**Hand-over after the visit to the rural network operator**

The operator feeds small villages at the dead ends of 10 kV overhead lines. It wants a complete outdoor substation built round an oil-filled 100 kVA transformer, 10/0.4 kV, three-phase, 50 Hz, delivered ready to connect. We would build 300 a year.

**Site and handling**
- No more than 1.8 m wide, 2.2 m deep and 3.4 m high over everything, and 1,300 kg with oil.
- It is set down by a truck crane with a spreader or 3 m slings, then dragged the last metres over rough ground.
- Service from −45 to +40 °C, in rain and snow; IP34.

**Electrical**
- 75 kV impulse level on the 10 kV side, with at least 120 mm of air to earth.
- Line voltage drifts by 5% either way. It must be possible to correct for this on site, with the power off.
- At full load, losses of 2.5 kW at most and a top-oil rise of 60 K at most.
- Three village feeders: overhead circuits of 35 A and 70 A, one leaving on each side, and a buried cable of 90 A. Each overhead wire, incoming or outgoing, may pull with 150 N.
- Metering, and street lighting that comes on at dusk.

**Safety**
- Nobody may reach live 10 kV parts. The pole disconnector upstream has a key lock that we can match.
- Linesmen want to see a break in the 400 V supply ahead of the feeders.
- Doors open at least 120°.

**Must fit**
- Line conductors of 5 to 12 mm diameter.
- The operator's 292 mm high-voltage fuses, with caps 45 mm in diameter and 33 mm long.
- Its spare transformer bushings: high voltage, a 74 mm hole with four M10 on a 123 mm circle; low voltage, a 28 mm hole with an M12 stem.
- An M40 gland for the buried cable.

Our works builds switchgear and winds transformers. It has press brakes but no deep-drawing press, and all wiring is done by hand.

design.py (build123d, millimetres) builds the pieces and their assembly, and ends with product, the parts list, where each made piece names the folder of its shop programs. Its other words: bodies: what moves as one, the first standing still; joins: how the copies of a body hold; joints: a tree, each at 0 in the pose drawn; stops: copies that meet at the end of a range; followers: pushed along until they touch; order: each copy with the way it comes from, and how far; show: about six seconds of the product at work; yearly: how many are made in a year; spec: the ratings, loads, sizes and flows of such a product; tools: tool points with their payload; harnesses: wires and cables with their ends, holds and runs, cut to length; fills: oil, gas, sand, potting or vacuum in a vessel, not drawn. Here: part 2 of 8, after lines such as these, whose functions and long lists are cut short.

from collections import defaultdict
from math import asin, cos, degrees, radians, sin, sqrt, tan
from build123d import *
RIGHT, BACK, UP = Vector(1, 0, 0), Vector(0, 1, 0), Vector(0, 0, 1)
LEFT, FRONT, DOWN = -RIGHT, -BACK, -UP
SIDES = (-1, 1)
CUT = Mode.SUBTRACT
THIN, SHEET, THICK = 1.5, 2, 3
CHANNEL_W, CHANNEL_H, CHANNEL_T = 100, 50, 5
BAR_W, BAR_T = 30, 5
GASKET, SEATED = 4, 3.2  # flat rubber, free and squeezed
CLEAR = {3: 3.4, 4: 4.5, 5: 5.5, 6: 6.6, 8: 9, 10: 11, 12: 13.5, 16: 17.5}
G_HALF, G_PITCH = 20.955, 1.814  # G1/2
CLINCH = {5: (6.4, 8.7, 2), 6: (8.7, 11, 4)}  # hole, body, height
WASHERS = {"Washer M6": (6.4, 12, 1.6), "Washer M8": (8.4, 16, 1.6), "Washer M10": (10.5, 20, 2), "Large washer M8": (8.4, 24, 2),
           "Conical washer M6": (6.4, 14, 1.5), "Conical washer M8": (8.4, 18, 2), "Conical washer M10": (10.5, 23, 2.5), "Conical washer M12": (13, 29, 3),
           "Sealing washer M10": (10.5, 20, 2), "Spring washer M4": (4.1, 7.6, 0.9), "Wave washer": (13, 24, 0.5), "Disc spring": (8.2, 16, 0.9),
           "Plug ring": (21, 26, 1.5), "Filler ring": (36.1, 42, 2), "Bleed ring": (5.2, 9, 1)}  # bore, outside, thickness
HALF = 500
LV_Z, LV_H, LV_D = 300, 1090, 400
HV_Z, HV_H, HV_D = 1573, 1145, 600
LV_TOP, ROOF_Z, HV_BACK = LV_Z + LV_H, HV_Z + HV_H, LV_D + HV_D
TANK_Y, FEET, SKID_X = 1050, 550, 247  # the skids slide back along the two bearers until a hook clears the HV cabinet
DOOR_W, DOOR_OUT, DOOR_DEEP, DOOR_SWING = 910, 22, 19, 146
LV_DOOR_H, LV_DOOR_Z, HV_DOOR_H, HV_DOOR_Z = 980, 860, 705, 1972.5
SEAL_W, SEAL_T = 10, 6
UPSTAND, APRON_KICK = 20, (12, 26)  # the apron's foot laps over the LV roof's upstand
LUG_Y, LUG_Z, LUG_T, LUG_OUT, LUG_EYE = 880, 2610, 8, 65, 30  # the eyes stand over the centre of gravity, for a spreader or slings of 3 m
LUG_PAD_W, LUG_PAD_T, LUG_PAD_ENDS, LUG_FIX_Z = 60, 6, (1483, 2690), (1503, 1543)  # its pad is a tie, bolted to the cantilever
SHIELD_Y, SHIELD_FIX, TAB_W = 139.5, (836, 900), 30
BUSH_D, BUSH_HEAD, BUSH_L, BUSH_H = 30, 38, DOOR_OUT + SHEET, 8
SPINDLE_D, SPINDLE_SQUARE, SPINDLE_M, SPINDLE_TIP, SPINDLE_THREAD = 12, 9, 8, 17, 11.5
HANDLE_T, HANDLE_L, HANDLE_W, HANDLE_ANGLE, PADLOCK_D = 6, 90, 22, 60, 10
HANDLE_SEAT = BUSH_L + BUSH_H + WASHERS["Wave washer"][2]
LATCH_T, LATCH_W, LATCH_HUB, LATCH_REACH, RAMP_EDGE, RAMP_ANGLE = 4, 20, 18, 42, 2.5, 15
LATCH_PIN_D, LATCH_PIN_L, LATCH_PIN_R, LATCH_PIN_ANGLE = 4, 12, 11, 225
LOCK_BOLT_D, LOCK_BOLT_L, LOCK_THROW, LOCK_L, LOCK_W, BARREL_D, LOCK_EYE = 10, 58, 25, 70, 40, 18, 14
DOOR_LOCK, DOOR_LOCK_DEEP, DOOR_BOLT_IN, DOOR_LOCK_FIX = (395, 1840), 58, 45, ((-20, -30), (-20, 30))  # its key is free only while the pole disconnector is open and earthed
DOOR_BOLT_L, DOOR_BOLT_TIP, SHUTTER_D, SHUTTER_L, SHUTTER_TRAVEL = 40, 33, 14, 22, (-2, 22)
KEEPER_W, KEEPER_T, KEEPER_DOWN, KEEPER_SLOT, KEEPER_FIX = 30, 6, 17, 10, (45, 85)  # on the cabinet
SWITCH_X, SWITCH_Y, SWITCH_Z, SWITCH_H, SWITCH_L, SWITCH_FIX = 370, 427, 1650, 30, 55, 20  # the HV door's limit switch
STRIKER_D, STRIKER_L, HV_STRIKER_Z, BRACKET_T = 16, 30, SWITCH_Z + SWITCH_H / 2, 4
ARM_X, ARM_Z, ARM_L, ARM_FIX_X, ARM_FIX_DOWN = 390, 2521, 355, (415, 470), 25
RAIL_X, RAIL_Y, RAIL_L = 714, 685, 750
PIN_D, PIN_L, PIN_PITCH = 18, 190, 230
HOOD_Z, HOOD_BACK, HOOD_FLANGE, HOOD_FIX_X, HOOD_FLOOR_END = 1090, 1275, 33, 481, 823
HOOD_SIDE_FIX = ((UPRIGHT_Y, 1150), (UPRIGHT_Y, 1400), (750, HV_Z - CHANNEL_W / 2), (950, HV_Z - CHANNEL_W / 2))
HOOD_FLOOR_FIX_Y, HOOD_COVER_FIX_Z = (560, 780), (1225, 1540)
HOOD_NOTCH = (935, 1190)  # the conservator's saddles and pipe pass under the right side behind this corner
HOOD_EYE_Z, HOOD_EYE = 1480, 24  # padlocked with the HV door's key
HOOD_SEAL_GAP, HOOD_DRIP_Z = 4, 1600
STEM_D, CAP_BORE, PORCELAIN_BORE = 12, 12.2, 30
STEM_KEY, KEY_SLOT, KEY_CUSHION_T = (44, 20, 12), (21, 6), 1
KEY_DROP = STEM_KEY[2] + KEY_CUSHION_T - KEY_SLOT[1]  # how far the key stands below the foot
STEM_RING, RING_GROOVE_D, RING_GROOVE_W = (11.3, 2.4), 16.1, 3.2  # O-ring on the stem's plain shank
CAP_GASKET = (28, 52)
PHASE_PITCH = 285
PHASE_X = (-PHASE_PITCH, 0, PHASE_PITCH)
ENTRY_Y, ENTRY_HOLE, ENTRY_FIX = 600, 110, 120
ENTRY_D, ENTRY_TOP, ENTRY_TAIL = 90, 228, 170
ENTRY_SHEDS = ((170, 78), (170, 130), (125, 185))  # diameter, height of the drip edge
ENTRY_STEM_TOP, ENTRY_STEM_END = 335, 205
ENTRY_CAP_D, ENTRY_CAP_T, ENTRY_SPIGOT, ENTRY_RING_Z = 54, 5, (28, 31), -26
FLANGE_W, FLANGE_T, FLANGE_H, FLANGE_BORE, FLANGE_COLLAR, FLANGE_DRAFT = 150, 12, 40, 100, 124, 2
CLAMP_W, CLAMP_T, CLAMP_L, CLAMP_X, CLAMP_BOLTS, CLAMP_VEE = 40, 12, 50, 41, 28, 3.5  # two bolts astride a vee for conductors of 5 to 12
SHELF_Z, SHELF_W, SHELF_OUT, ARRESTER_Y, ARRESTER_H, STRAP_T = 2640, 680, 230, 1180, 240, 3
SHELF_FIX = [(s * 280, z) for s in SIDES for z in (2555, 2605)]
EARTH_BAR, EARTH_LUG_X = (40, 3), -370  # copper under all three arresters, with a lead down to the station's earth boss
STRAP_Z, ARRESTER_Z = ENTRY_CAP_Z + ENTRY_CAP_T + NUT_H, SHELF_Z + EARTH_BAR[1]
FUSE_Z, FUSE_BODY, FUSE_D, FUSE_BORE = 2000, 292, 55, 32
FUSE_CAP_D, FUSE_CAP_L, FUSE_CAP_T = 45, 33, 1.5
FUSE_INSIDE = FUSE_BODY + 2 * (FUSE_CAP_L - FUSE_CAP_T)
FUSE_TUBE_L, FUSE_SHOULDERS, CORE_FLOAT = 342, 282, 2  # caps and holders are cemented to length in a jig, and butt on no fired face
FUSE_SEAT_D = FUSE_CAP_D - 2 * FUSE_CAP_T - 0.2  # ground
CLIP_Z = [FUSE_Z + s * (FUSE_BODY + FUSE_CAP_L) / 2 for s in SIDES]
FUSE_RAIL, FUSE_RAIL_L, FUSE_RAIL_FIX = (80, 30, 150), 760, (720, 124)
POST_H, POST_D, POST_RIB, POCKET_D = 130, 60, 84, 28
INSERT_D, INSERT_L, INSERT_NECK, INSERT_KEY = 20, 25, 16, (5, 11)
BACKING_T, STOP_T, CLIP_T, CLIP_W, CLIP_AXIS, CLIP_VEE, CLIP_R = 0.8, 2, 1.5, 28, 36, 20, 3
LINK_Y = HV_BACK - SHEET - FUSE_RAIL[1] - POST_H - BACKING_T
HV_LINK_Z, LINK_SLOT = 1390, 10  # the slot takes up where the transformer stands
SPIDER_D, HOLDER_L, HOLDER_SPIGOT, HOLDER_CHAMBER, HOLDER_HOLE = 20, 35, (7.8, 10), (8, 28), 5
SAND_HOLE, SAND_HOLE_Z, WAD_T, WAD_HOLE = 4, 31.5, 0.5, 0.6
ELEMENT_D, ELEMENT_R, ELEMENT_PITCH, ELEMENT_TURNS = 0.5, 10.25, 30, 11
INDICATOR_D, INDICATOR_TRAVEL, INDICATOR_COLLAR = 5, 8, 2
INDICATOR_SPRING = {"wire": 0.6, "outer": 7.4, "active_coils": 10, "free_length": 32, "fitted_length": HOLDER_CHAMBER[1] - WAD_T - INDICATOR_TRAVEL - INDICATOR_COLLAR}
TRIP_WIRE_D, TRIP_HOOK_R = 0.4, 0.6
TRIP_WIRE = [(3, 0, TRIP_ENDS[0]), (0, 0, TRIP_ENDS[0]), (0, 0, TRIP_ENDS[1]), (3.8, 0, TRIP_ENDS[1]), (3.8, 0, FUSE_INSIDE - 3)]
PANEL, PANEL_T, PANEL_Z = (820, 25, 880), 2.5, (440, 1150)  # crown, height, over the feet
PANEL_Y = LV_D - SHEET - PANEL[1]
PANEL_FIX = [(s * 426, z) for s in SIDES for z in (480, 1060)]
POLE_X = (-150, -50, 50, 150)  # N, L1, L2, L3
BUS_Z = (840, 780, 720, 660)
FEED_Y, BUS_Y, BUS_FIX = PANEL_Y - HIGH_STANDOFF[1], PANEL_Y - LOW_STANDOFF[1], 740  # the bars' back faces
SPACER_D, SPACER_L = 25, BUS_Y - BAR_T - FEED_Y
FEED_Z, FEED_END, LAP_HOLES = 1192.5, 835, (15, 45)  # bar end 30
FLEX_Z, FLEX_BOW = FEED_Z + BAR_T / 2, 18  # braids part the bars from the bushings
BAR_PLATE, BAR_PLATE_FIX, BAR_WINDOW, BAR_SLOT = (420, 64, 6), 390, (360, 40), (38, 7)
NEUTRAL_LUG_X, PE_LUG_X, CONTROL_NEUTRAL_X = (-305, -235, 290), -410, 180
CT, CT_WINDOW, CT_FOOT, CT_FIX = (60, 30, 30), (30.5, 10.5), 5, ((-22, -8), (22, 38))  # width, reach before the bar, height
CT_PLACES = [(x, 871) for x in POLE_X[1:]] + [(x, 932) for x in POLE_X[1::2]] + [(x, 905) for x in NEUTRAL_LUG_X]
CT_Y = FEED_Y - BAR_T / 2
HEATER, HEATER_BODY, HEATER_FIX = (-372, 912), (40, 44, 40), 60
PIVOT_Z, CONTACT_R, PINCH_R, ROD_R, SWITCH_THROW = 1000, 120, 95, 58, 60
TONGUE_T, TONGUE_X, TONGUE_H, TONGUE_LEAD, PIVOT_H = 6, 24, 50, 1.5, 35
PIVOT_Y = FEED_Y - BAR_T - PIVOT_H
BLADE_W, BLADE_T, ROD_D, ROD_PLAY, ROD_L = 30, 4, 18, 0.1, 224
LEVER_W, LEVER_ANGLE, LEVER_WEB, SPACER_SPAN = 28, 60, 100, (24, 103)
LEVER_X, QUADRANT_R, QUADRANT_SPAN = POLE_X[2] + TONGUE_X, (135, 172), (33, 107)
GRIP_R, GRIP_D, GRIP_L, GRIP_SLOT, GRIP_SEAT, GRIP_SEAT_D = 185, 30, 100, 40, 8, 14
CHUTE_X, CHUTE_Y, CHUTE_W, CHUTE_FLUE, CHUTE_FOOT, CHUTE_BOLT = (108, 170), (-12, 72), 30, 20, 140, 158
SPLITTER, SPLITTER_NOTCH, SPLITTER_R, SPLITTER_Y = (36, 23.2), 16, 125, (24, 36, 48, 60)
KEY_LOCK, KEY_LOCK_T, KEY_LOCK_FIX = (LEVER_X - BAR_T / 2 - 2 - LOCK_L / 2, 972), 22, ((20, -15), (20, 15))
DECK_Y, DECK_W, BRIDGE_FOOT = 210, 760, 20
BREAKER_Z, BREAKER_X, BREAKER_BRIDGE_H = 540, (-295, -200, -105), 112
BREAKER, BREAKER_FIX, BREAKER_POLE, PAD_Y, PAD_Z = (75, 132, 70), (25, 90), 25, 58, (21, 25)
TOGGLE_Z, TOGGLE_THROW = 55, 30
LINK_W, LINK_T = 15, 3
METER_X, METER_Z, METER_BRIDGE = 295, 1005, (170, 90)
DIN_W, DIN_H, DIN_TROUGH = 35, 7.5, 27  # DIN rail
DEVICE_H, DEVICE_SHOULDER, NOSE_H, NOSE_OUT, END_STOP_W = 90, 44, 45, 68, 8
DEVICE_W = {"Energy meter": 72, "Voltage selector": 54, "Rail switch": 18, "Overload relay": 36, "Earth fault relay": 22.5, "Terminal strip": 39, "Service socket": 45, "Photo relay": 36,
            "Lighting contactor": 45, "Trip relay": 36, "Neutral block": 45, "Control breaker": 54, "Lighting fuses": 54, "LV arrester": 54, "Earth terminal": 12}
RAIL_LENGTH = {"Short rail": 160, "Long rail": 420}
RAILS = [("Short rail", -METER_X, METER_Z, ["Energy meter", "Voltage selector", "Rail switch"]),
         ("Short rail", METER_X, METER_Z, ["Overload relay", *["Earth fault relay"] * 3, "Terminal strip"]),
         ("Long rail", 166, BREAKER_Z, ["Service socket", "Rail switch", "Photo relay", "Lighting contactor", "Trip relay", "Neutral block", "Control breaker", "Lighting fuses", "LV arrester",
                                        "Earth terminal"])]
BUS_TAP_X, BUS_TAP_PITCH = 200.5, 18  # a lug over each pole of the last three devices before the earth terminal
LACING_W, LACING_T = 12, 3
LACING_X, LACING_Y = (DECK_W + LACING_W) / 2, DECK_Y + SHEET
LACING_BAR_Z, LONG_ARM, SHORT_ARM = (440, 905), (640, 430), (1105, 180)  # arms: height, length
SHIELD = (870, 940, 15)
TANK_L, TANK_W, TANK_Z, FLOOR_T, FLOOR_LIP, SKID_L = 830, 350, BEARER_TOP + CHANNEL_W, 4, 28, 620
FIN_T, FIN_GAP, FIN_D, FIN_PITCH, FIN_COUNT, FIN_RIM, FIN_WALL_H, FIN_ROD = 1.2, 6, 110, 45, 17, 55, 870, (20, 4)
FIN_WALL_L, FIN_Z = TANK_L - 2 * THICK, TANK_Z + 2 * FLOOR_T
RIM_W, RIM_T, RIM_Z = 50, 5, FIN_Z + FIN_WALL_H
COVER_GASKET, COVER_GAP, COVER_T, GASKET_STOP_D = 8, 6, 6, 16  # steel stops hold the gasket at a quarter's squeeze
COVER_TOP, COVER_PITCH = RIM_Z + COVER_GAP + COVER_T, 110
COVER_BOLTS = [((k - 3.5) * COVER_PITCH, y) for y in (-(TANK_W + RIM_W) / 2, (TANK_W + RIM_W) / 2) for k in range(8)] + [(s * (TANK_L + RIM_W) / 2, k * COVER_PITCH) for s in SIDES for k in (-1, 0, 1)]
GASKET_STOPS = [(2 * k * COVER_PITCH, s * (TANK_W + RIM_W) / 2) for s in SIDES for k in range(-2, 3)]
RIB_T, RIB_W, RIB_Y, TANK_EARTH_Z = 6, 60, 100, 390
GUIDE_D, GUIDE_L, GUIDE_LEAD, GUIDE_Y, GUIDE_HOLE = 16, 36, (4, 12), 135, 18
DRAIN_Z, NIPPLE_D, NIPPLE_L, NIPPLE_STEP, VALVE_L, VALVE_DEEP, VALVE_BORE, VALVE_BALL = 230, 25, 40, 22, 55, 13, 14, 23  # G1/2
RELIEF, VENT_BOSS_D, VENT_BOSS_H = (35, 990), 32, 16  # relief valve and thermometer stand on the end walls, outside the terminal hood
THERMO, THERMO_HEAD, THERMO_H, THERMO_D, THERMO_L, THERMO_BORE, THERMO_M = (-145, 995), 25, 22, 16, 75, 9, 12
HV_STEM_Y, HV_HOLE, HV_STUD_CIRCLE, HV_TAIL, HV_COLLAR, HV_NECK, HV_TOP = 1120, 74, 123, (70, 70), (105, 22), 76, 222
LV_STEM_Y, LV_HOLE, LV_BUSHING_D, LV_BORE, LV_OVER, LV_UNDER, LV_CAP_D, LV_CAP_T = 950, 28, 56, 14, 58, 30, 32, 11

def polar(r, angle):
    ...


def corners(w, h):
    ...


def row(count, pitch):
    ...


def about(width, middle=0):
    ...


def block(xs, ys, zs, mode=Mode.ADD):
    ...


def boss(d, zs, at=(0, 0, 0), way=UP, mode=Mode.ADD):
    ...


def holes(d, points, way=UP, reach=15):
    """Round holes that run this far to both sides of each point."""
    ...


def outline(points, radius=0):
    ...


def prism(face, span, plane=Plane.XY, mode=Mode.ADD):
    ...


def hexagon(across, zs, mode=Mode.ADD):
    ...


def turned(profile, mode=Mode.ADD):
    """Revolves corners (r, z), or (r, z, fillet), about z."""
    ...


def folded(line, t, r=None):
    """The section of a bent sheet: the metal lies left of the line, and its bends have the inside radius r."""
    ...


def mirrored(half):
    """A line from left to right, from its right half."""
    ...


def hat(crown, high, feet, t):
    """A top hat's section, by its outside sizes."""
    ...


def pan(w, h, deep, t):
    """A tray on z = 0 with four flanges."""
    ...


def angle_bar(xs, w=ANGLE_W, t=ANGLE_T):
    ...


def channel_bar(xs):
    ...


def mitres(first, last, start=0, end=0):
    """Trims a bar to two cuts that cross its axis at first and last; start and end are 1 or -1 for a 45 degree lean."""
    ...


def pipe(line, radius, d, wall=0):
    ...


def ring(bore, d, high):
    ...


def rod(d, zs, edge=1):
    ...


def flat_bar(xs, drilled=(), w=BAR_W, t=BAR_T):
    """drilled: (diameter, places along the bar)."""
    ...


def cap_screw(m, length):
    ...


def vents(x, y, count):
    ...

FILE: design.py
def make_latch_spindle():
    with BuildPart() as part:
        boss(SPINDLE_D - 0.1, (0.4 - LATCH_T, 0))
        block(about(SPINDLE_SQUARE), about(SPINDLE_SQUARE), (-LATCH_T, 0), Mode.INTERSECT)
        boss(SPINDLE_D - 0.1, (0, HANDLE_SEAT + HANDLE_T))
        add(rod(SPINDLE_M, (-SPINDLE_TIP, 0), 0.8))
    return part.part


def make_latch_handle():
    with BuildPart() as part:
        with BuildSketch():
            Circle(14)
            SlotCenterPoint((HANDLE_L / 2, 0), (HANDLE_L, 0), HANDLE_W)
        extrude(amount=HANDLE_T)
        holes(SPINDLE_D, [(0, 0)])
        holes(PADLOCK_D, [(HANDLE_L, 0)])
    return part.part


def make_latch_tongue():
    ramp = (LATCH_T - RAMP_EDGE) / tan(radians(RAMP_ANGLE))
    with BuildPart() as part:
        with BuildSketch():
            Circle(LATCH_HUB)
            Rectangle(LATCH_REACH, LATCH_W, align=(Align.MIN, Align.CENTER))
            Rectangle(SPINDLE_SQUARE + 0.2, SPINDLE_SQUARE + 0.2, mode=CUT)
            SlotArc(Edge.make_circle(LATCH_PIN_R, start_angle=LATCH_PIN_ANGLE - 89, end_angle=LATCH_PIN_ANGLE - 1), LATCH_PIN_D + 0.4, mode=CUT)
        extrude(amount=LATCH_T)
        prism(outline([(-LATCH_W / 2, RAMP_EDGE), (ramp - LATCH_W / 2, LATCH_T), (-LATCH_W / 2, LATCH_T)]), (LATCH_HUB + 0.5, LATCH_REACH), Plane.YZ, CUT)
    return part.part


def make_padlock_staple():
    high = DOOR_OUT + BUSH_H - 1
    with BuildPart() as part:
        prism(folded([(-11, 0), (22, 0), (22, high), (-11, high)], THICK), about(24), Plane.XZ)
        holes(PADLOCK_D, [(0, 0, high)], reach=5)
    return part.part


def lock_bolt_way(start, z):
    boss(LOCK_BOLT_D + 0.1, (start, LOCK_L / 2), (0, 0, z), RIGHT, CUT)


def make_door_lock():
    """Its bolt crosses a slot. A sprung shutter stands in the bolt's way, and so traps the key, until the keeper comes into the slot and pushes it back."""
    nose = KEEPER_W / 2 - DOOR_BOLT_IN
    with BuildPart() as part:
        block(about(LOCK_L), about(LOCK_W), (-DOOR_LOCK_DEEP, 0))
        block(about(24, DOOR_LOCK_FIX[0][0]), about(2 * LOCK_W), (-THICK, 0))
        holes(8, DOOR_LOCK_FIX)
        boss(BARREL_D, (0, 4))
        block(about(9), about(2.5), (-10, 4), CUT)  # keyway
        lock_bolt_way(DOOR_BOLT_TIP - DOOR_BOLT_L - LOCK_THROW, -DOOR_BOLT_IN)
        block(about(KEEPER_SLOT, KEEPER_DOWN), about(LOCK_W), (-DOOR_LOCK_DEEP, nose - SHUTTER_TRAVEL[0]), CUT)
        boss(SHUTTER_D + 0.1, (nose - SHUTTER_TRAVEL[1], nose + SHUTTER_L - SHUTTER_TRAVEL[0]), (KEEPER_DOWN, 0), mode=CUT)
    return part.part


def make_lock_keeper():
    """Its screw holes are wide, so that it can be set to the lock."""
    return flat_bar((-KEEPER_W / 2, KEEPER_FIX[1] + 12), [(LOCK_EYE, [0]), (8, KEEPER_FIX)], KEEPER_W, KEEPER_T)


def make_keeper_bracket():
    """Sits in the corner of jamb and side wall; its origin is on the lock bolt's axis."""
    tip, wall, jamb = KEEPER_FIX[0] - 15, HALF - SHEET - DOOR_LOCK[0], DOOR_OUT - DOOR_BOLT_IN
    with BuildPart() as part:
        prism(outline([(tip, jamb), (wall - 5, jamb), (wall, jamb + 5), (wall, -jamb), (tip, -jamb)]), (0, KEEPER_T))
        holes(6, [(x, 0) for x in KEEPER_FIX])
    return part.part


def make_door_striker():
    return rod(STRIKER_D, (0, STRIKER_L))


def make_door_switch_bracket():
    y = SWITCH_Y - LV_D - SHEET
    with BuildPart() as part:
        prism(folded([(y + 25, 0), (0, 0), (0, -60)], BRACKET_T), about(40), Plane.YZ)
        holes(4, [(x, y) for x in about(SWITCH_FIX)])
    return part.part


def make_door_switch():
    axis = (0, 0, HV_STRIKER_Z - SWITCH_Z)
    with BuildPart() as part:
        block(about(31), (-10, SWITCH_L), (0, SWITCH_H))
        holes(CLEAR[4], [(x, 0) for x in about(SWITCH_FIX)], reach=SWITCH_H)
        boss(8.1, (-10, 9), axis, BACK, CUT)
        boss(20, (SWITCH_L - 10, SWITCH_L), axis, BACK, CUT)
        boss(18, (14, SWITCH_L), axis, BACK, CUT)  # terminal room
    return part.part


# ======== Line brackets and hood

def line_arm(side):
    with BuildPart() as part:
        angle_bar((0, side * ARM_L))
        holes(CLEAR[10], [(side * (x - ARM_X), 0, ARM_FIX_DOWN) for x in ARM_FIX_X], BACK)
    return part.part


def make_right_arm():
    return line_arm(1)


def make_left_arm():
    return line_arm(-1)


def make_pin_rail():
    with BuildPart() as part:
        angle_bar(about(RAIL_L))
    return part.part


def make_insulator_pin():
    return rod(PIN_D, (0, PIN_L))


def hood_side(side):
    back, high, inward = HOOD_BACK - THIN - LV_D, HV_Z - HOOD_Z, -side * HOOD_FLANGE
    x, foot = side * (HOOD_FIX_X - HALF), (CHANNEL_W + 5, (HOOD_NOTCH[0] if side > 0 else HOOD_BACK - 3 * THIN) - LV_D)
    notch_y, notch_z = HOOD_NOTCH[0] - LV_D, HOOD_NOTCH[1] - HOOD_Z
    with BuildPart() as part:
        block((0, side * THIN), (0, back - 2 * THIN), (2 * THIN, high))
        prism(folded([(inward, 0), (side * THIN, 0), (side * THIN, 20)][::side], THIN), [-y for y in foot], Plane.XZ)
        prism(folded([(side * THIN, back - 20), (side * THIN, back), (inward, back)][::side], THIN), (notch_z + 15 if side > 0 else 2 * THIN, high - 5))
        if side > 0:
            block(about(10), (notch_y, back), (0, notch_z), CUT)
        block(about(10), about(LUG_PAD_W + 4, LUG_Y - LV_D), (LUG_PAD_ENDS[0] - 2 - HOOD_Z, high), CUT)
        holes(CLEAR[8], [(0, y - LV_D, z - HOOD_Z) for y, z in HOOD_SIDE_FIX], RIGHT)
        holes(CLEAR[6], [(x, y - LV_D) for y in HOOD_FLOOR_FIX_Y])
        holes(CLINCH[6][0], [(x, back, z - HOOD_Z) for z in HOOD_COVER_FIX_Z], BACK)
    return part.part


def make_left_hood_side():
    return hood_side(-1)


def make_right_hood_side():
    return hood_side(1)


def make_hood_floor():
    inner, outer = HALF - CHANNEL_H - 2, HALF - 2
    with BuildPart() as part:
        prism(outline(mirrored([(inner, 1), (inner, CHANNEL_W + 2), (outer, CHANNEL_W + 2), (outer, HOOD_FLOOR_END - LV_D)])), (0, THIN))
        holes(CLEAR[6], [(s * HOOD_FIX_X, y - LV_D) for s in SIDES for y in HOOD_FLOOR_FIX_Y])
        for s in SIDES:
            vents(s * 320, 250, 14)
    return part.part


def make_hood_cover():
    """Its top laps down over the hood's sides, and its upstand presses on a seal under the HV cabinet's drip."""
    front, back, top, half = HV_D + HOOD_SEAL_GAP + THIN, HOOD_BACK - LV_D, HV_Z + THIN - HOOD_Z, HALF + THIN
    with BuildPart() as part:
        prism(folded([(back, 0), (back, top), (front, top), (front, top + UPSTAND)], THIN), about(2 * half), Plane.YZ)
        prism(folded(mirrored([(half + 2 * THIN, top), (half + 2 * THIN, top - UPSTAND)])[::-1], THIN), (2 * THIN - back, -front - THIN), Plane.XZ)
        block(about(2 * (HALF - HOOD_FLANGE)), about(10, back), (0, COVER_TOP + 2 - HOOD_Z), CUT)  # clears the tank's cover
        holes(CLEAR[6], [(s * HOOD_FIX_X, back, z - HOOD_Z) for s in SIDES for z in HOOD_COVER_FIX_Z], BACK)
        for s in SIDES:
            block(about(THICK + 2, s * HOOD_FIX_X), about(10, back), about(HOOD_EYE + 2, HOOD_EYE_Z - HOOD_Z), CUT)
    return part.part


def make_hood_seal():
    return flat_bar(about(2 * HALF), w=SEAL_W, t=SEAL_T)


def make_hood_eye():
    with BuildPart() as part:
        block(about(THICK), (0, HOOD_EYE), about(HOOD_EYE))
        fillet(part.edges().filter_by(Axis.X).group_by(Axis.Y)[-1], 8)
        holes(PADLOCK_D, [(0, HOOD_EYE / 2, 0)], RIGHT)
    return part.part


# ======== Roof bushings and arresters

def sheds(core, rows, rise):
    """The outline of drooping sheds on a core of this diameter, from the lowest up."""
    return [p for d, z in rows for p in ((core / 2, z + 10, 4), (d / 2, z - 1, 3), (d / 2, z + 9, 4), (core / 2, z + rise, 6))]


def key_slotted(body, foot):
    with BuildPart() as part:
        add(body)
        block(about(ENTRY_D), about(KEY_SLOT[0]), (foot - 1, foot + KEY_SLOT[1]), CUT)
    return part.part


def ring_groove(z):
    holes(CAP_BORE, [(0, 0)], reach=40)
    boss(RING_GROOVE_D, about(RING_GROOVE_W, z), mode=CUT)


def make_stem_key():
    return flat_bar(about(STEM_KEY[0]), [(STEM_D + 0.1, [0])], *STEM_KEY[1:])


def make_key_cushion():
    return flat_bar(about(STEM_KEY[0]), [(STEM_D + 0.5, [0])], STEM_KEY[1], KEY_CUSHION_T)


def entry_porcelain_body():
    bore, r = PORCELAIN_BORE / 2, ENTRY_D / 2
    with BuildPart() as part:
        turned([(bore, -ENTRY_TAIL), (r - 12, -ENTRY_TAIL), (r, -30, 20), (r, 55, 20), *sheds(ENTRY_D - 6, ENTRY_SHEDS, 34)[:-1], (ENTRY_CAP_D / 2 + 3, ENTRY_TOP), (bore, ENTRY_TOP)])
    return part.part


def make_entry_porcelain():
    return key_slotted(entry_porcelain_body(), -ENTRY_TAIL)


def flange_body():
    with BuildPart() as part:
        with BuildSketch():
            RectangleRounded(FLANGE_W, FLANGE_W, 15)
        extrude(amount=FLANGE_T, taper=FLANGE_DRAFT)
        with BuildSketch(Plane.XY.offset(FLANGE_T)):
            Circle(FLANGE_COLLAR / 2)
        extrude(amount=FLANGE_H - FLANGE_T, taper=FLANGE_DRAFT)
        fillet([e for e in part.edges() if e.is_closed and abs(e.center().Z - FLANGE_T) < 0.1], 4)
    return part.part


def make_entry_flange():
    with BuildPart() as part:
        add(flange_body())
        holes(FLANGE_BORE, [(0, 0)], reach=FLANGE_H)
        holes(CLEAR[10], corners(ENTRY_FIX, ENTRY_FIX))
    return part.part


def make_entry_cement():
    return ring(ENTRY_D, FLANGE_BORE, FLANGE_H)


def make_entry_gasket():
    with BuildPart() as part:
        with BuildSketch():
            RectangleRounded(FLANGE_W, FLANGE_W, 15)
        extrude(amount=GASKET)
        holes(ENTRY_HOLE, [(0, 0)])
        holes(CLEAR[10], corners(ENTRY_FIX, ENTRY_FIX))
    return part.part


def make_cap_gasket():
    return ring(*CAP_GASKET, GASKET)


def make_entry_cap():
    with BuildPart() as part:
        boss(ENTRY_SPIGOT[0], (-ENTRY_SPIGOT[1], 0))
        boss(ENTRY_CAP_D, (0, ENTRY_CAP_T))
        chamfer(part.edges().sort_by(Axis.Z)[-1], 2)
        ring_groove(ENTRY_RING_Z)
    return part.part


def make_entry_stem():
    return rod(STEM_D, (0, ENTRY_STEM_END + ENTRY_STEM_TOP))


def clamp_jaw(xs, middle):
    block(xs, about(CLAMP_W), (0, CLAMP_T))
    fillet(edges().filter_by(Axis.Z), 6)
    prism(outline([(middle - CLAMP_VEE, CLAMP_T), (middle, CLAMP_T - CLAMP_VEE), (middle + CLAMP_VEE, CLAMP_T)]), about(CLAMP_W), Plane.XZ, CUT)
    holes(CLEAR[8], [(x, 0) for x in about(CLAMP_BOLTS, middle)])


def make_line_terminal():
    with BuildPart() as part:
        clamp_jaw((-16, CLAMP_X + CLAMP_L / 2), CLAMP_X)
        holes(CLEAR[12], [(0, 0)])
    return part.part


def make_line_keeper():
    with BuildPart() as part:
        clamp_jaw(about(CLAMP_L), 0)
    return part.part


def make_arrester_shelf():
    with BuildPart() as part:
        prism(folded([(SHELF_OUT, -25), (SHELF_OUT, 0), (0, 0), (0, -105)], THICK), about(SHELF_W), Plane.YZ)
        holes(CLEAR[8], [(x, 0, z - SHELF_Z) for x, z in SHELF_FIX], BACK)
        holes(CLEAR[10], [(x, ARRESTER_Y - HV_BACK) for x in PHASE_X])
    return part.part


def make_arrester_earth_bar():
    return flat_bar((EARTH_LUG_X - 15, PHASE_PITCH + 25), [(CLEAR[10], PHASE_X), (CLEAR[8], [EARTH_LUG_X])], *EARTH_BAR)


def make_arrester():
    with BuildPart() as part:
        turned([(0, 20), (5, 20), (5, 0), (24, 0), *[p for z in range(35, 210, 34) for p in ((24, z + 2), (50, z), (50, z + 3), (24, z + 13))], (24, ARRESTER_H), (5, ARRESTER_H), (5, ARRESTER_H + 22), (0, ARRESTER_H + 22)])
    return part.part


def round_ends(part, *ends):
    """Rounds the corners of a live bar at these ends, each given by the way it points."""
    for way in ends:
        tip = part.faces().sort_by(Axis((0, 0, 0), way))[-1]
        fillet(tip.edges().sort_by(SortBy.LENGTH)[:2], 8)


def make_arrester_strap():
    run, drop = ARRESTER_Y - ENTRY_Y, ARRESTER_Z + ARRESTER_H - STRAP_Z
    with BuildPart() as part:
        prism(folded([(-18, 0), (run - 240, 0), (run - 60, drop), (run + 18, drop)], STRAP_T), about(BAR_W), Plane.YZ)
        round_ends(part, FRONT, BACK)
        holes(CLEAR[12], [(0, 0)])
        holes(CLEAR[10], [(0, run, drop)])
    return part.part


# ======== Fuses, clips and posts

def make_fuse_rail():
    with BuildPart() as part:
        prism(hat(*FUSE_RAIL, THICK), about(FUSE_RAIL_L), Plane.YZ)
        holes(CLEAR[8], corners(*FUSE_RAIL_FIX))
        holes(CLEAR[10], [(x, 0, FUSE_RAIL[1]) for x in PHASE_X])
    return part.part


def make_post_porcelain():
    r, pocket = POST_D / 2, POCKET_D / 2
    ribs = [p for z in (35, 65, 95) for p in ((r, z - 10, 4), (POST_RIB / 2, z - 4, 4), (POST_RIB / 2, z + 4, 4), (r, z + 10, 4))]
    with BuildPart() as part:
        turned([(0, INSERT_L), (pocket, INSERT_L), (pocket, 0), (r + 5, 0, 3), *ribs, (r, POST_H, 3), (pocket, POST_H), (pocket, POST_H - INSERT_L), (0, POST_H - INSERT_L)])
    return part.part


def make_post_insert():
    with BuildPart() as part:
        add(ring(10, INSERT_D, INSERT_L))
        turned([(r, z) for r, zs in ((INSERT_NECK / 2, INSERT_KEY), (INSERT_D, INSERT_KEY[::-1])) for z in zs], CUT)
    return part.part


def make_post_cement():
    with BuildPart() as part:
        add(ring(INSERT_NECK, POCKET_D, INSERT_L))
        add(make_post_insert(), mode=CUT)
    return part.part


def make_fuse_clip():
    """Each jaw is a shallow vee that bears on the cap along two lines, with a flared mouth."""
    lean = tan(radians(CLIP_VEE))
    knee, leg, throat = FUSE_CAP_D / 2 / cos(radians(CLIP_VEE)), 16, 7
    half = [(leg, CLIP_T), (leg, CLIP_AXIS - (knee - leg) / lean), (knee, CLIP_AXIS), (knee - throat * lean, CLIP_AXIS + throat), (knee + 1, CLIP_AXIS + throat + 9)]
    with BuildPart() as part:
        prism(folded(mirrored(half)[::-1], CLIP_T, CLIP_R), about(CLIP_W), Plane.XZ)
        holes(CLEAR[10], [(0, 0)])
    return part.part


def make_clip_spring():
    x = (FUSE_CAP_D / 2 - CLIP_R) / cos(radians(CLIP_VEE)) + CLIP_R + CLIP_T + BACKING_T
    with BuildPart() as part:
        prism(folded(mirrored([(x, 0), (x, BACKING_T + BAR_T + STOP_T + CLIP_AXIS + 4)]), BACKING_T, 4), about(CLIP_W - 4), Plane.XZ)
        holes(CLEAR[10], [(0, 0)])
    return part.part


def make_fuse_stop():
    y = FUSE_CAP_L / 2 + 1 + STOP_T
    with BuildPart() as part:
        prism(folded([(-CLIP_W / 2, 0), (y, 0), (y, 28)], STOP_T), about(BAR_W), Plane.YZ)
        holes(CLEAR[10], [(0, 0)])
    return part.part


def make_upper_link():
    y, z = ENTRY_Y - LINK_Y, ROOF_Z - ENTRY_TAIL - KEY_DROP - CLIP_Z[1]
    with BuildPart() as part:
        prism(folded([(0, -18), (0, z), (y - 18, z)], BAR_T), about(BAR_W), Plane.YZ)
        round_ends(part, DOWN, FRONT)
        holes(CLEAR[10], [(0, 0, 0)], BACK)
        holes(CLEAR[12], [(0, y, z)])
    return part.part


def make_lower_link():
    y, z = HV_STEM_Y - LINK_Y, HV_LINK_Z - CLIP_Z[0]
    with BuildPart() as part:
        prism(folded([(-BAR_T, 18), (-BAR_T, z), (y + 22, z)], BAR_T), about(BAR_W), Plane.YZ)
        round_ends(part, UP, BACK)
        holes(CLEAR[10], [(0, 0, 0)], BACK)
        with BuildSketch(Plane((0, y, z))):
            SlotCenterToCenter(LINK_SLOT, CLEAR[12], rotation=90)
        extrude(amount=BAR_T, mode=CUT)
    return part.part


def fuse_tube(seat):
    with BuildPart() as part:
        boss(FUSE_D, about(FUSE_SHOULDERS))
        fillet(part.edges().filter_by(GeomType.CIRCLE), 3)
        boss(seat, about(FUSE_TUBE_L))
        holes(FUSE_BORE, [(0, 0)], reach=FUSE_BODY)
    return part.part


def make_fuse_tube():
    return fuse_tube(FUSE_SEAT_D)


def make_fuse_cap():
    with BuildPart() as part:
        boss(FUSE_CAP_D, (0, FUSE_CAP_L))
        chamfer(part.edges().sort_by(Axis.Z)[-1], 0.8)
        boss(FUSE_CAP_D - 2 * FUSE_CAP_T, (0, FUSE_CAP_L - FUSE_CAP_T), mode=CUT)
    return part.part


def make_indicator_cap():
    with BuildPart() as part:
        add(make_fuse_cap())
        holes(INDICATOR_D + 0.2, [(0, 0, FUSE_CAP_L)])
    return part.part


def make_fuse_core():
    with BuildPart() as part:
        with BuildSketch():
            Circle(7)
            for angle in (0, 60, 120):
                Rectangle(2 * SPIDER_D, 3, rotation=angle)
            Circle(SPIDER_D / 2, mode=Mode.INTERSECT)
            Circle(HOLDER_SPIGOT[0] / 2 + 0.1, mode=CUT)
        extrude(amount=FUSE_INSIDE / 2 - HOLDER_L - CORE_FLOAT, both=True)
    return part.part


def make_core_holder():
    """Sand runs through its cross hole and its spigot into the core's bore, round the trip wire."""
    with BuildPart() as part:
        boss(SPIDER_D, (0, HOLDER_L))
        boss(HOLDER_SPIGOT[0], (HOLDER_L, HOLDER_L + HOLDER_SPIGOT[1]))
        boss(HOLDER_CHAMBER[0], (0, HOLDER_CHAMBER[1]), mode=CUT)
        holes(HOLDER_HOLE, [(0, 0, HOLDER_L)])
        holes(SAND_HOLE, [(0, 0, SAND_HOLE_Z)], RIGHT)
    return part.part


def make_fuse_wad():
    """Keeps the sand from the indicator's spring."""
    return ring(WAD_HOLE, HOLDER_CHAMBER[0] - 0.1, WAD_T)


def make_fuse_element():
    high = ELEMENT_TURNS * ELEMENT_PITCH
    path = Wire([Edge.make_helix(ELEMENT_PITCH, ELEMENT_PITCH, ELEMENT_R, (0, 0, k * ELEMENT_PITCH - high / 2)) for k in range(ELEMENT_TURNS)])
    with BuildPart() as part:
        with BuildSketch(Plane(path @ 0, z_dir=path % 0)):
            Circle(ELEMENT_D / 2)
        sweep(path=path, is_frenet=True)
    return part.part


def make_indicator_pin():
    with BuildPart() as part:
        boss(INDICATOR_D, (-FUSE_CAP_T, INDICATOR_TRAVEL))
        boss(HOLDER_CHAMBER[0] - 0.3, (INDICATOR_TRAVEL, INDICATOR_TRAVEL + INDICATOR_COLLAR))
    return part.part


def make_indicator_spring():
    return ring(INDICATOR_SPRING["outer"] - 2 * INDICATOR_SPRING["wire"], INDICATOR_SPRING["outer"], INDICATOR_SPRING["fitted_length"])


def make_trip_wire():
    with BuildPart() as part:
        pipe(TRIP_WIRE, TRIP_HOOK_R, TRIP_WIRE_D)
    return part.part


# ======== LV panel and bars

def rail_row(x, devices):
    """The middle of each device in a row that is centred on x, and the row's width."""
    widths = [DEVICE_W[name] for name in devices]
    return [x - sum(widths) / 2 + sum(widths[:k]) + w / 2 for k, w in enumerate(widths)], sum(widths)


def rail_screws(rail, x=0):
    return about(RAIL_LENGTH[rail] - 40, x)


def panel_screws():
    return [(x + dx, z + dz) for x, z in CT_PLACES for dx, dz in CT_FIX] + [(HEATER[0], z) for z in about(HEATER_FIX, HEATER[1])]


def link_places(phase):
    return [x + (phase - 2) * BREAKER_POLE for x in BREAKER_X]


def tap_places(phase):
    return [BUS_TAP_X + (3 * k + phase - 1) * BUS_TAP_PITCH for k in range(3)]


def make_mounting_panel():
    with BuildPart() as part:
        prism(hat(*PANEL, PANEL_T), (PANEL_Z[0] - PANEL_Z[1], 0), Plane.XZ)
        for d, places in ((CLEAR[8], PANEL_FIX), (CLEAR[10], [(x, PIVOT_Z + r) for x in POLE_X for r in (0, CONTACT_R)]),
                          (CLEAR[6], [(x, z) for x in about(BUS_FIX) for z in BUS_Z]), (CLINCH[5][0], panel_screws())):
            holes(d, [(x, z - PANEL_Z[0]) for x, z in places], reach=PANEL[1])
    return part.part


def bridge(w, h, screws):
    with BuildPart() as part:
        prism(hat(w, PANEL_Y - DECK_Y, w + 2 * BRIDGE_FOOT, SHEET), about(h), Plane.XZ)
        holes(CLINCH[5][0], [(x, y, PANEL_Y - DECK_Y) for x, y in screws])
    return part.part


def breaker_screws():
    return [(x + dx, dz) for x in BREAKER_X for dx, dz in corners(*BREAKER_FIX)]


def make_breaker_bridge():
    return bridge(DECK_W, BREAKER_BRIDGE_H, breaker_screws() + [(x, 0) for x in rail_screws(*RAILS[2][:2])])


def make_meter_bridge():
    return bridge(*METER_BRIDGE, [(x, 0) for x in rail_screws("Short rail")])


def make_shield():
    dip = radians(LEVER_ANGLE + SWITCH_THROW - 90)
    stop = PIVOT_Z - (PIVOT_Y - SHIELD_Y + THIN) * tan(dip) - LEVER_W / 2 / cos(dip)  # the slot's end stops the open lever
    windows = [(x, z, rail_row(x, devices)[1] + 1, NOSE_H + 1) for _, x, z, devices in RAILS] + [(x, BREAKER_Z, 50, BREAKER_FIX[1] + 10) for x in BREAKER_X]
    with BuildPart() as part:
        pan(*SHIELD, THIN)
        for x, z, w, h in windows:
            block(about(w, x), about(h, z - LV_DOOR_Z), (0, THIN), CUT)
        block(about(BAR_T + 3, LEVER_X), (stop - LV_DOOR_Z, PIVOT_Z + 129 - LV_DOOR_Z), (0, THIN), CUT)
        holes(CLEAR[6], corners(*SHIELD_FIX))
        holes(CLINCH[5][0], [(KEY_LOCK[0] + dx, KEY_LOCK[1] + dz - LV_DOOR_Z) for dx, dz in KEY_LOCK_FIX])
    return part.part


def make_key_lock():
    with BuildPart() as part:
        block(about(LOCK_L), about(LOCK_W), (0, KEY_LOCK_T))
        boss(BARREL_D, (0, KEY_LOCK_T + 12), (-12, 0))
        block(about(2.5, -12), about(9), (KEY_LOCK_T, KEY_LOCK_T + 12), CUT)  # keyway
        holes(CLEAR[5], KEY_LOCK_FIX, reach=KEY_LOCK_T)
        lock_bolt_way(LOCK_L / 2 - LOCK_BOLT_L, KEY_LOCK_T / 2)
    return part.part


def lacing(length, drilled=()):
    return flat_bar((0, length), drilled, LACING_W, LACING_T)


def make_lacing_post():
    return lacing(SHORT_ARM[0] - LACING_BAR_Z[0] + LACING_W, [(CLEAR[3], [z - LACING_BAR_Z[0] + LACING_W / 2 for z in LACING_BAR_Z])])


def make_lacing_bar():
    return lacing(DECK_W + 2 * LACING_W, [(3, about(2 * LACING_X, DECK_W / 2 + LACING_W))])


def make_short_lacing_arm():
    return lacing(SHORT_ARM[1])


def make_long_lacing_arm():
    return lacing(LONG_ARM[1])


def make_lacing_prop():
    return lacing(LONG_ARM[0] - BREAKER_Z - BREAKER_BRIDGE_H / 2 + LACING_W / 2)


def make_bar_plate():
    with BuildPart() as part:
        with BuildSketch():
            RectangleRounded(*BAR_PLATE[:2], 5)
            with Locations(*[(x, 0) for x in POLE_X]):
                SlotOverall(*BAR_SLOT, mode=CUT)
        extrude(amount=BAR_PLATE[2])
        holes(CLEAR[6], [(x, 0) for x in about(BAR_PLATE_FIX)])
    return part.part


def standoff(d, high, m, deep):
    with BuildPart() as part:
        boss(0.8 * d, (0, high))
        hexagon(0.85 * d, (0.25 * high, 0.75 * high))
        holes(m, [(0, 0, 0), (0, 0, high)], reach=deep)
    return part.part


def feed(foot, drilled):
    """From the height foot up the panel, then back to the transformer; its origin is on the upper standoff."""
    z0, end = PIVOT_Z + CONTACT_R, FEED_END - FEED_Y
    with BuildPart() as part:
        prism(folded([(0, foot - z0), (0, FLEX_Z - BAR_T - z0), (end, FLEX_Z - BAR_T - z0)], BAR_T), about(BAR_W), Plane.YZ)
        holes(CLEAR[10], [(0, end - y, FLEX_Z - z0) for y in LAP_HOLES])
        for m, z in ((10, z0), *drilled):
            holes(CLEAR[m], [(0, 0, z - z0)], BACK)
    return part.part


def make_phase_feed():
    return feed(PIVOT_Z + CONTACT_R - BAR_W / 2, [(6, PIVOT_Z + CHUTE_BOLT)])


def make_neutral_feed():
    return feed(BUS_Z[0] - BAR_W / 2, [(10, PIVOT_Z), (8, BUS_Z[0])])


def make_flexible_link():
    end = FEED_END - LV_STEM_Y
    with BuildPart() as part:
        prism(folded([(end - 60, 0), (end + 8, 0), (end / 2 - 8, FLEX_BOW), (-24, 0), (16, 0)], BAR_T, 15), about(BAR_W), Plane.YZ)
        holes(CLEAR[12], [(0, 0)])
        holes(CLEAR[10], [(0, end - y) for y in LAP_HOLES])
    return part.part


def dropper(phase):
    drop = PIVOT_Z - BUS_Z[phase]
    return flat_bar((-BAR_W / 2, drop + BAR_W / 2), [(CLEAR[10], [0]), (CLEAR[8], [drop])])


def make_dropper_l1():
    return dropper(1)


def make_dropper_l2():
    return dropper(2)


def make_dropper_l3():
    return dropper(3)


def make_neutral_busbar():
    return flat_bar((PE_LUG_X - BAR_W / 2, (BUS_FIX + BAR_W) / 2), [(CLEAR[6], [*about(BUS_FIX), CONTROL_NEUTRAL_X]), (CLEAR[8], [POLE_X[0], PE_LUG_X, *NEUTRAL_LUG_X])])


def busbar(phase):
    return flat_bar(about(DECK_W - 2), [(CLEAR[6], [*about(BUS_FIX), *link_places(phase), *tap_places(phase)]), (CLEAR[8], [POLE_X[phase]])])


def make_busbar_l1():
    return busbar(1)


def make_busbar_l2():
    return busbar(2)


def make_busbar_l3():
    return busbar(3)


def make_bus_spacer():
    return ring(CLEAR[8], SPACER_D, SPACER_L)

def breaker_link(phase):
    y, z = DECK_Y - PAD_Z[1] - BUS_Y + BAR_T, BREAKER_Z + PAD_Y - BUS_Z[phase]
    with BuildPart() as part:
        prism(folded([(y, z - 7), (y, -22), (0, -22), (0, 12)], LINK_T), about(LINK_W), Plane.YZ)
        holes(CLEAR[6], [(0, 0, 0), (0, y, z)], BACK)
    return part.part


def make_breaker_link_l1():
    return breaker_link(1)


def make_breaker_link_l2():
    return breaker_link(2)


def make_breaker_link_l3():
    return breaker_link(3)


def make_current_transformer():
    w, front, high = CT
    with BuildPart() as part:
        block(about(w), (-front, PANEL_Y - CT_Y), (0, high))
        fillet(part.edges().filter_by(Axis.Z).group_by(Axis.Y)[0], 10)
        block(about(w), (PANEL_Y - CT_Y - CT_FOOT, PANEL_Y - CT_Y), (-14, high + 14))
        block(about(CT_WINDOW[0]), about(CT_WINDOW[1]), (0, high), CUT)
        boss(23, (0, high), mode=CUT)
        holes(CLEAR[5], [(x, PANEL_Y - CT_Y, z) for x, z in CT_FIX], BACK)
    return part.part


def make_meter_heater():
    w, h, high = HEATER_BODY
    with BuildPart() as part:
        block(about(w), about(h), (0, high))
        block(about(20), about(HEATER_FIX + 12), (0, CT_FOOT))
        holes(CLEAR[5], [(0, y) for y in about(HEATER_FIX)])
    return part.part


# ======== Knife switch

def switch_tongue():
    x = TONGUE_X + TONGUE_T / 2
    with BuildPart() as part:
        prism(folded([(-BAR_W / 2, 0), (x, 0), (x, TONGUE_H)], TONGUE_T, 1.5 * TONGUE_T), about(BAR_W), Plane.XZ)
        holes(CLEAR[10], [(0, 0)])
    return part.part


def make_hinge_tongue():
    with BuildPart() as part:
        add(switch_tongue())
        holes(8.1, [(TONGUE_X, 0, PIVOT_H)], RIGHT)
    return part.part


def make_contact_tongue():
    with BuildPart() as part:
        add(switch_tongue())
        chamfer(part.edges().filter_by(Axis.Y).group_by(Axis.Z)[-1], TONGUE_LEAD)
    return part.part


def blade_holes(play=0):
    holes(8.2, [(PINCH_R, 0)])
    holes(ROD_D + play, [(ROD_R, 0)])


def make_switch_blade():
    with BuildPart() as part:
        with BuildSketch():
            SlotCenterPoint((CONTACT_R / 2, 0), (0, 0), BLADE_W)
        extrude(amount=BLADE_T)
        holes(8.2, [(0, 0)])
        blade_holes(0.2)
    return part.part


def make_blade_spacer():
    with BuildPart() as part:
        block(SPACER_SPAN, about(LEVER_W), about(BAR_T))
        fillet(part.edges().filter_by(Axis.Z), 3)
        blade_holes()
    return part.part


def make_switch_lever():
    """Its nose meets the contact tongue's tip when the switch is shut. Its quadrant bars the key lock's bolt, and brings an eye before it only when the switch is right open."""
    (root, tip), w, nose = SPACER_SPAN, LEVER_W / 2, TONGUE_H - PIVOT_H
    arm = [Vector(r, across).rotate(Axis.Z, LEVER_ANGLE) for r, across in ((LEVER_WEB, -w), (GRIP_R + GRIP_SLOT, -w), (GRIP_R + GRIP_SLOT, w), (root, w))]
    bolt = Vector(KEY_LOCK[1] - PIVOT_Z, PIVOT_Y - SHIELD_Y + THIN + KEY_LOCK_T / 2)
    with BuildPart() as part:
        with BuildSketch() as plate:
            Circle(QUADRANT_R[1])
            Circle(QUADRANT_R[0], mode=CUT)
            add(outline([(0, 0), *[polar(2 * QUADRANT_R[1], angle) for angle in QUADRANT_SPAN]]), mode=Mode.INTERSECT)
            add(outline([(root, w), (root, -w), (tip, -w), (tip, nose), (tip + 12, nose), (tip + 12, nose + 10), *arm]))
            fillet(plate.vertices(), 2)
        extrude(amount=BAR_T / 2, both=True)
        blade_holes()
        holes(CLEAR[5], [polar(GRIP_R + GRIP_SLOT / 2, LEVER_ANGLE)])
        holes(LOCK_EYE, [bolt.rotate(Axis.Z, -SWITCH_THROW)])
    return part.part


def make_switch_rod():
    return rod(ROD_D - ROD_PLAY, about(ROD_L))


def grip_body():
    with BuildPart() as part:
        boss(GRIP_D, (0, GRIP_L))
        fillet(part.edges().sort_by(Axis.Z)[-1], 8)
    return part.part


def make_switch_grip():
    with BuildPart() as part:
        add(grip_body())
        block(about(BAR_T + 0.1), about(GRIP_D), (0, GRIP_SLOT), CUT)
        holes(CLEAR[5], [(0, 0, GRIP_SLOT / 2)], RIGHT)
        for way in (LEFT, RIGHT):
            boss(GRIP_SEAT_D, (GRIP_SEAT, GRIP_D), (0, 0, GRIP_SLOT / 2), way, CUT)
    return part.part


def make_arc_chute():
    with BuildPart() as part:
        block(CHUTE_X, CHUTE_Y, about(CHUTE_W))
        block((CHUTE_FOOT, CHUTE_X[1]), (-PIVOT_H, 0), about(CHUTE_W))
        block((CHUTE_FOOT, CHUTE_X[1]), (-PIVOT_H, TONGUE_T - PIVOT_H), (-TONGUE_X - 12, 0))
        block(CHUTE_X, (TONGUE_T - PIVOT_H, CHUTE_Y[1] - 5), about(CHUTE_FLUE), CUT)
        block((CHUTE_X[0], CONTACT_R + 2), CHUTE_Y, about(CHUTE_FLUE), CUT)  # the blades' way out
        for y in SPLITTER_Y:
            block(CHUTE_X, (y - 0.05, y + THIN + 0.05), about(SPLITTER[1] + 0.1), CUT)
        holes(CLEAR[6], [(CHUTE_BOLT, -PIVOT_H, -TONGUE_X)], BACK)
    return part.part


def make_arc_splitter():
    with BuildPart() as part:
        block((0, SPLITTER[0]), about(SPLITTER[1]), (0, THIN))
        half = SPLITTER_NOTCH / 2
        prism(outline([(0, -half), (14, -half), (22, 0), (14, half), (0, half)]), (0, THIN), mode=CUT)
    return part.part


# ======== Breakers and rail devices

def breaker_pads():
    return [(k * BREAKER_POLE, s * PAD_Y) for k in (-1, 0, 1) for s in SIDES]


def make_breaker():
    w, h, deep = BREAKER
    with BuildPart() as part:
        block(about(w), about(h), (0, deep))
        block(about(46), about(56), (deep, deep + 5))
        block(about(11), about(26), (TOGGLE_Z - 8, deep + 5), CUT)
        boss(6.1, about(20), (0, 0, TOGGLE_Z), RIGHT, CUT)
        for x, y in breaker_pads():
            block(about(19, x), about(h - 2 * PAD_Y, y), (PAD_Z[0], deep), CUT)
        holes(7, [(x, y, PAD_Z[0]) for x, y in breaker_pads()], reach=9)
        holes(CLEAR[5], corners(*BREAKER_FIX), reach=deep)
    return part.part


def make_breaker_pads():
    with BuildPart() as part:
        for x, y in breaker_pads():
            block(about(19, x), about(BREAKER[1] - 2 * PAD_Y, y), PAD_Z)
        holes(6, breaker_pads(), reach=PAD_Z[1])
    return part.part


def make_terminal_screw():
    washer = WASHERS["Conical washer M6"]
    with BuildPart() as part:
        boss(washer[1], (0, washer[2]))
        with Locations((0, 0, washer[2])):
            add(cap_screw(6, 12))
    return part.part


def make_breaker_toggle():
    with BuildPart() as part:
        block(about(10), about(8), (-4, 38))
        boss(6, about(19.8), way=RIGHT)
    return part.part


def din_rail(name):
    with BuildPart() as part:
        block(about(RAIL_LENGTH[name]), about(DIN_TROUGH), (0, DIN_H))
        block(about(RAIL_LENGTH[name]), about(DIN_W), (DIN_H - 1, DIN_H))
        block(about(RAIL_LENGTH[name]), about(DIN_TROUGH - 2), (1, DIN_H), CUT)
        holes(5.3, [(x, 0) for x in rail_screws(name)])
    return part.part


def rail_device(w, h=DEVICE_H, shoulder=DEVICE_SHOULDER, nose=NOSE_OUT):
    """A modular case with a DIN foot; z = 0 lies on the rail's lips."""
    with BuildPart() as part:
        block(about(w), about(h), (-5, shoulder))
        block(about(w), about(NOSE_H), (0, nose))
        block(about(w), about(DIN_W + 0.2), (-1.1, 0), CUT)
        block(about(w), about(DIN_W - 4), (-5, 0), CUT)
    return part.part


# ======== Tank

def make_skid():
    with BuildPart() as part:
        channel_bar(about(SKID_L))
        holes(CLEAR[16], [(x, CHANNEL_W / 2, FEET / 2 - SKID_X) for x in about(FEET)], BACK)
    return part.part


def make_tank_floor():
    with BuildPart() as part:
        prism(folded(mirrored([(TANK_W / 2 + FLOOR_T, 0), (TANK_W / 2 + FLOOR_T, FLOOR_LIP)]), FLOOR_T), about(TANK_L), Plane.YZ)
    return part.part


def make_guide_pin():
    with BuildPart() as part:
        turned([(0, 0), (GUIDE_D / 2, 0), (GUIDE_D / 2, GUIDE_L - GUIDE_LEAD[1]), (GUIDE_LEAD[0], GUIDE_L), (0, GUIDE_L)])
    return part.part


def make_fin_wall():
    zs = (FIN_RIM, FIN_WALL_H - FIN_RIM)
    with BuildPart() as part:
        block((0, FIN_WALL_L), (0, FIN_T), (0, FIN_WALL_H))
        with Locations((FIN_WALL_L / 2, 0)), GridLocations(FIN_PITCH, 0, FIN_COUNT, 1):
            block(about(FIN_GAP + 2 * FIN_T), (0, FIN_D), zs)
            block(about(FIN_GAP), (0, FIN_D - FIN_T), (zs[0] + FIN_T, zs[1] - FIN_T), CUT)
    return part.part


def make_fin_rod():
    return flat_bar(about((FIN_COUNT - 1) * FIN_PITCH + 20), (), *FIN_ROD)


def end_wall(*ports):
    with BuildPart() as part:
        block((0, THICK), about(TANK_W), (0, RIM_Z - TANK_Z - FLOOR_T))
        fillet(part.edges().filter_by(Axis.X).group_by(Axis.Z)[0], FLOOR_T)
        for d, y, z in ports:
            holes(d, [(0, y, z - TANK_Z - FLOOR_T)], RIGHT)
    return part.part


def make_drain_wall():
    return end_wall((NIPPLE_D + 0.3, 0, DRAIN_Z), (THERMO_D + 0.3, *THERMO))


def make_relief_wall():
    return end_wall((G_HALF // 1, *RELIEF))


def make_wall_rib():
    high = RIM_Z - RIM_W - FIN_Z
    with BuildPart() as part:
        prism(outline([(0, 0), (15, 0), (RIB_W, 100), (RIB_W, high - 100), (15, high), (0, high)]), about(RIB_T), Plane.XZ)
    return part.part


def rim(length, count):
    with BuildPart() as part:
        angle_bar(about(length + 2 * RIM_W), RIM_W, RIM_T)
        mitres(*about(length), -1, 1)
        holes(CLEAR[10], [(x, RIM_W / 2) for x in row(count, COVER_PITCH)])
    return part.part


def make_long_rim():
    return rim(TANK_L, 8)


def make_short_rim():
    return rim(TANK_W, 3)


def cover_plate(zs):
    block(about(TANK_L + 2 * RIM_W), about(TANK_W + 2 * RIM_W), zs)
    holes(CLEAR[10], COVER_BOLTS)


def make_cover_gasket():
    with BuildPart() as part:
        cover_plate((0, COVER_GASKET))
        block(about(TANK_L), about(TANK_W), (0, COVER_GASKET), CUT)
        holes(GASKET_STOP_D, GASKET_STOPS)
    return part.part


def make_gasket_stop():
    with BuildPart() as part:
        boss(GASKET_STOP_D, (0, COVER_GAP))
    return part.part
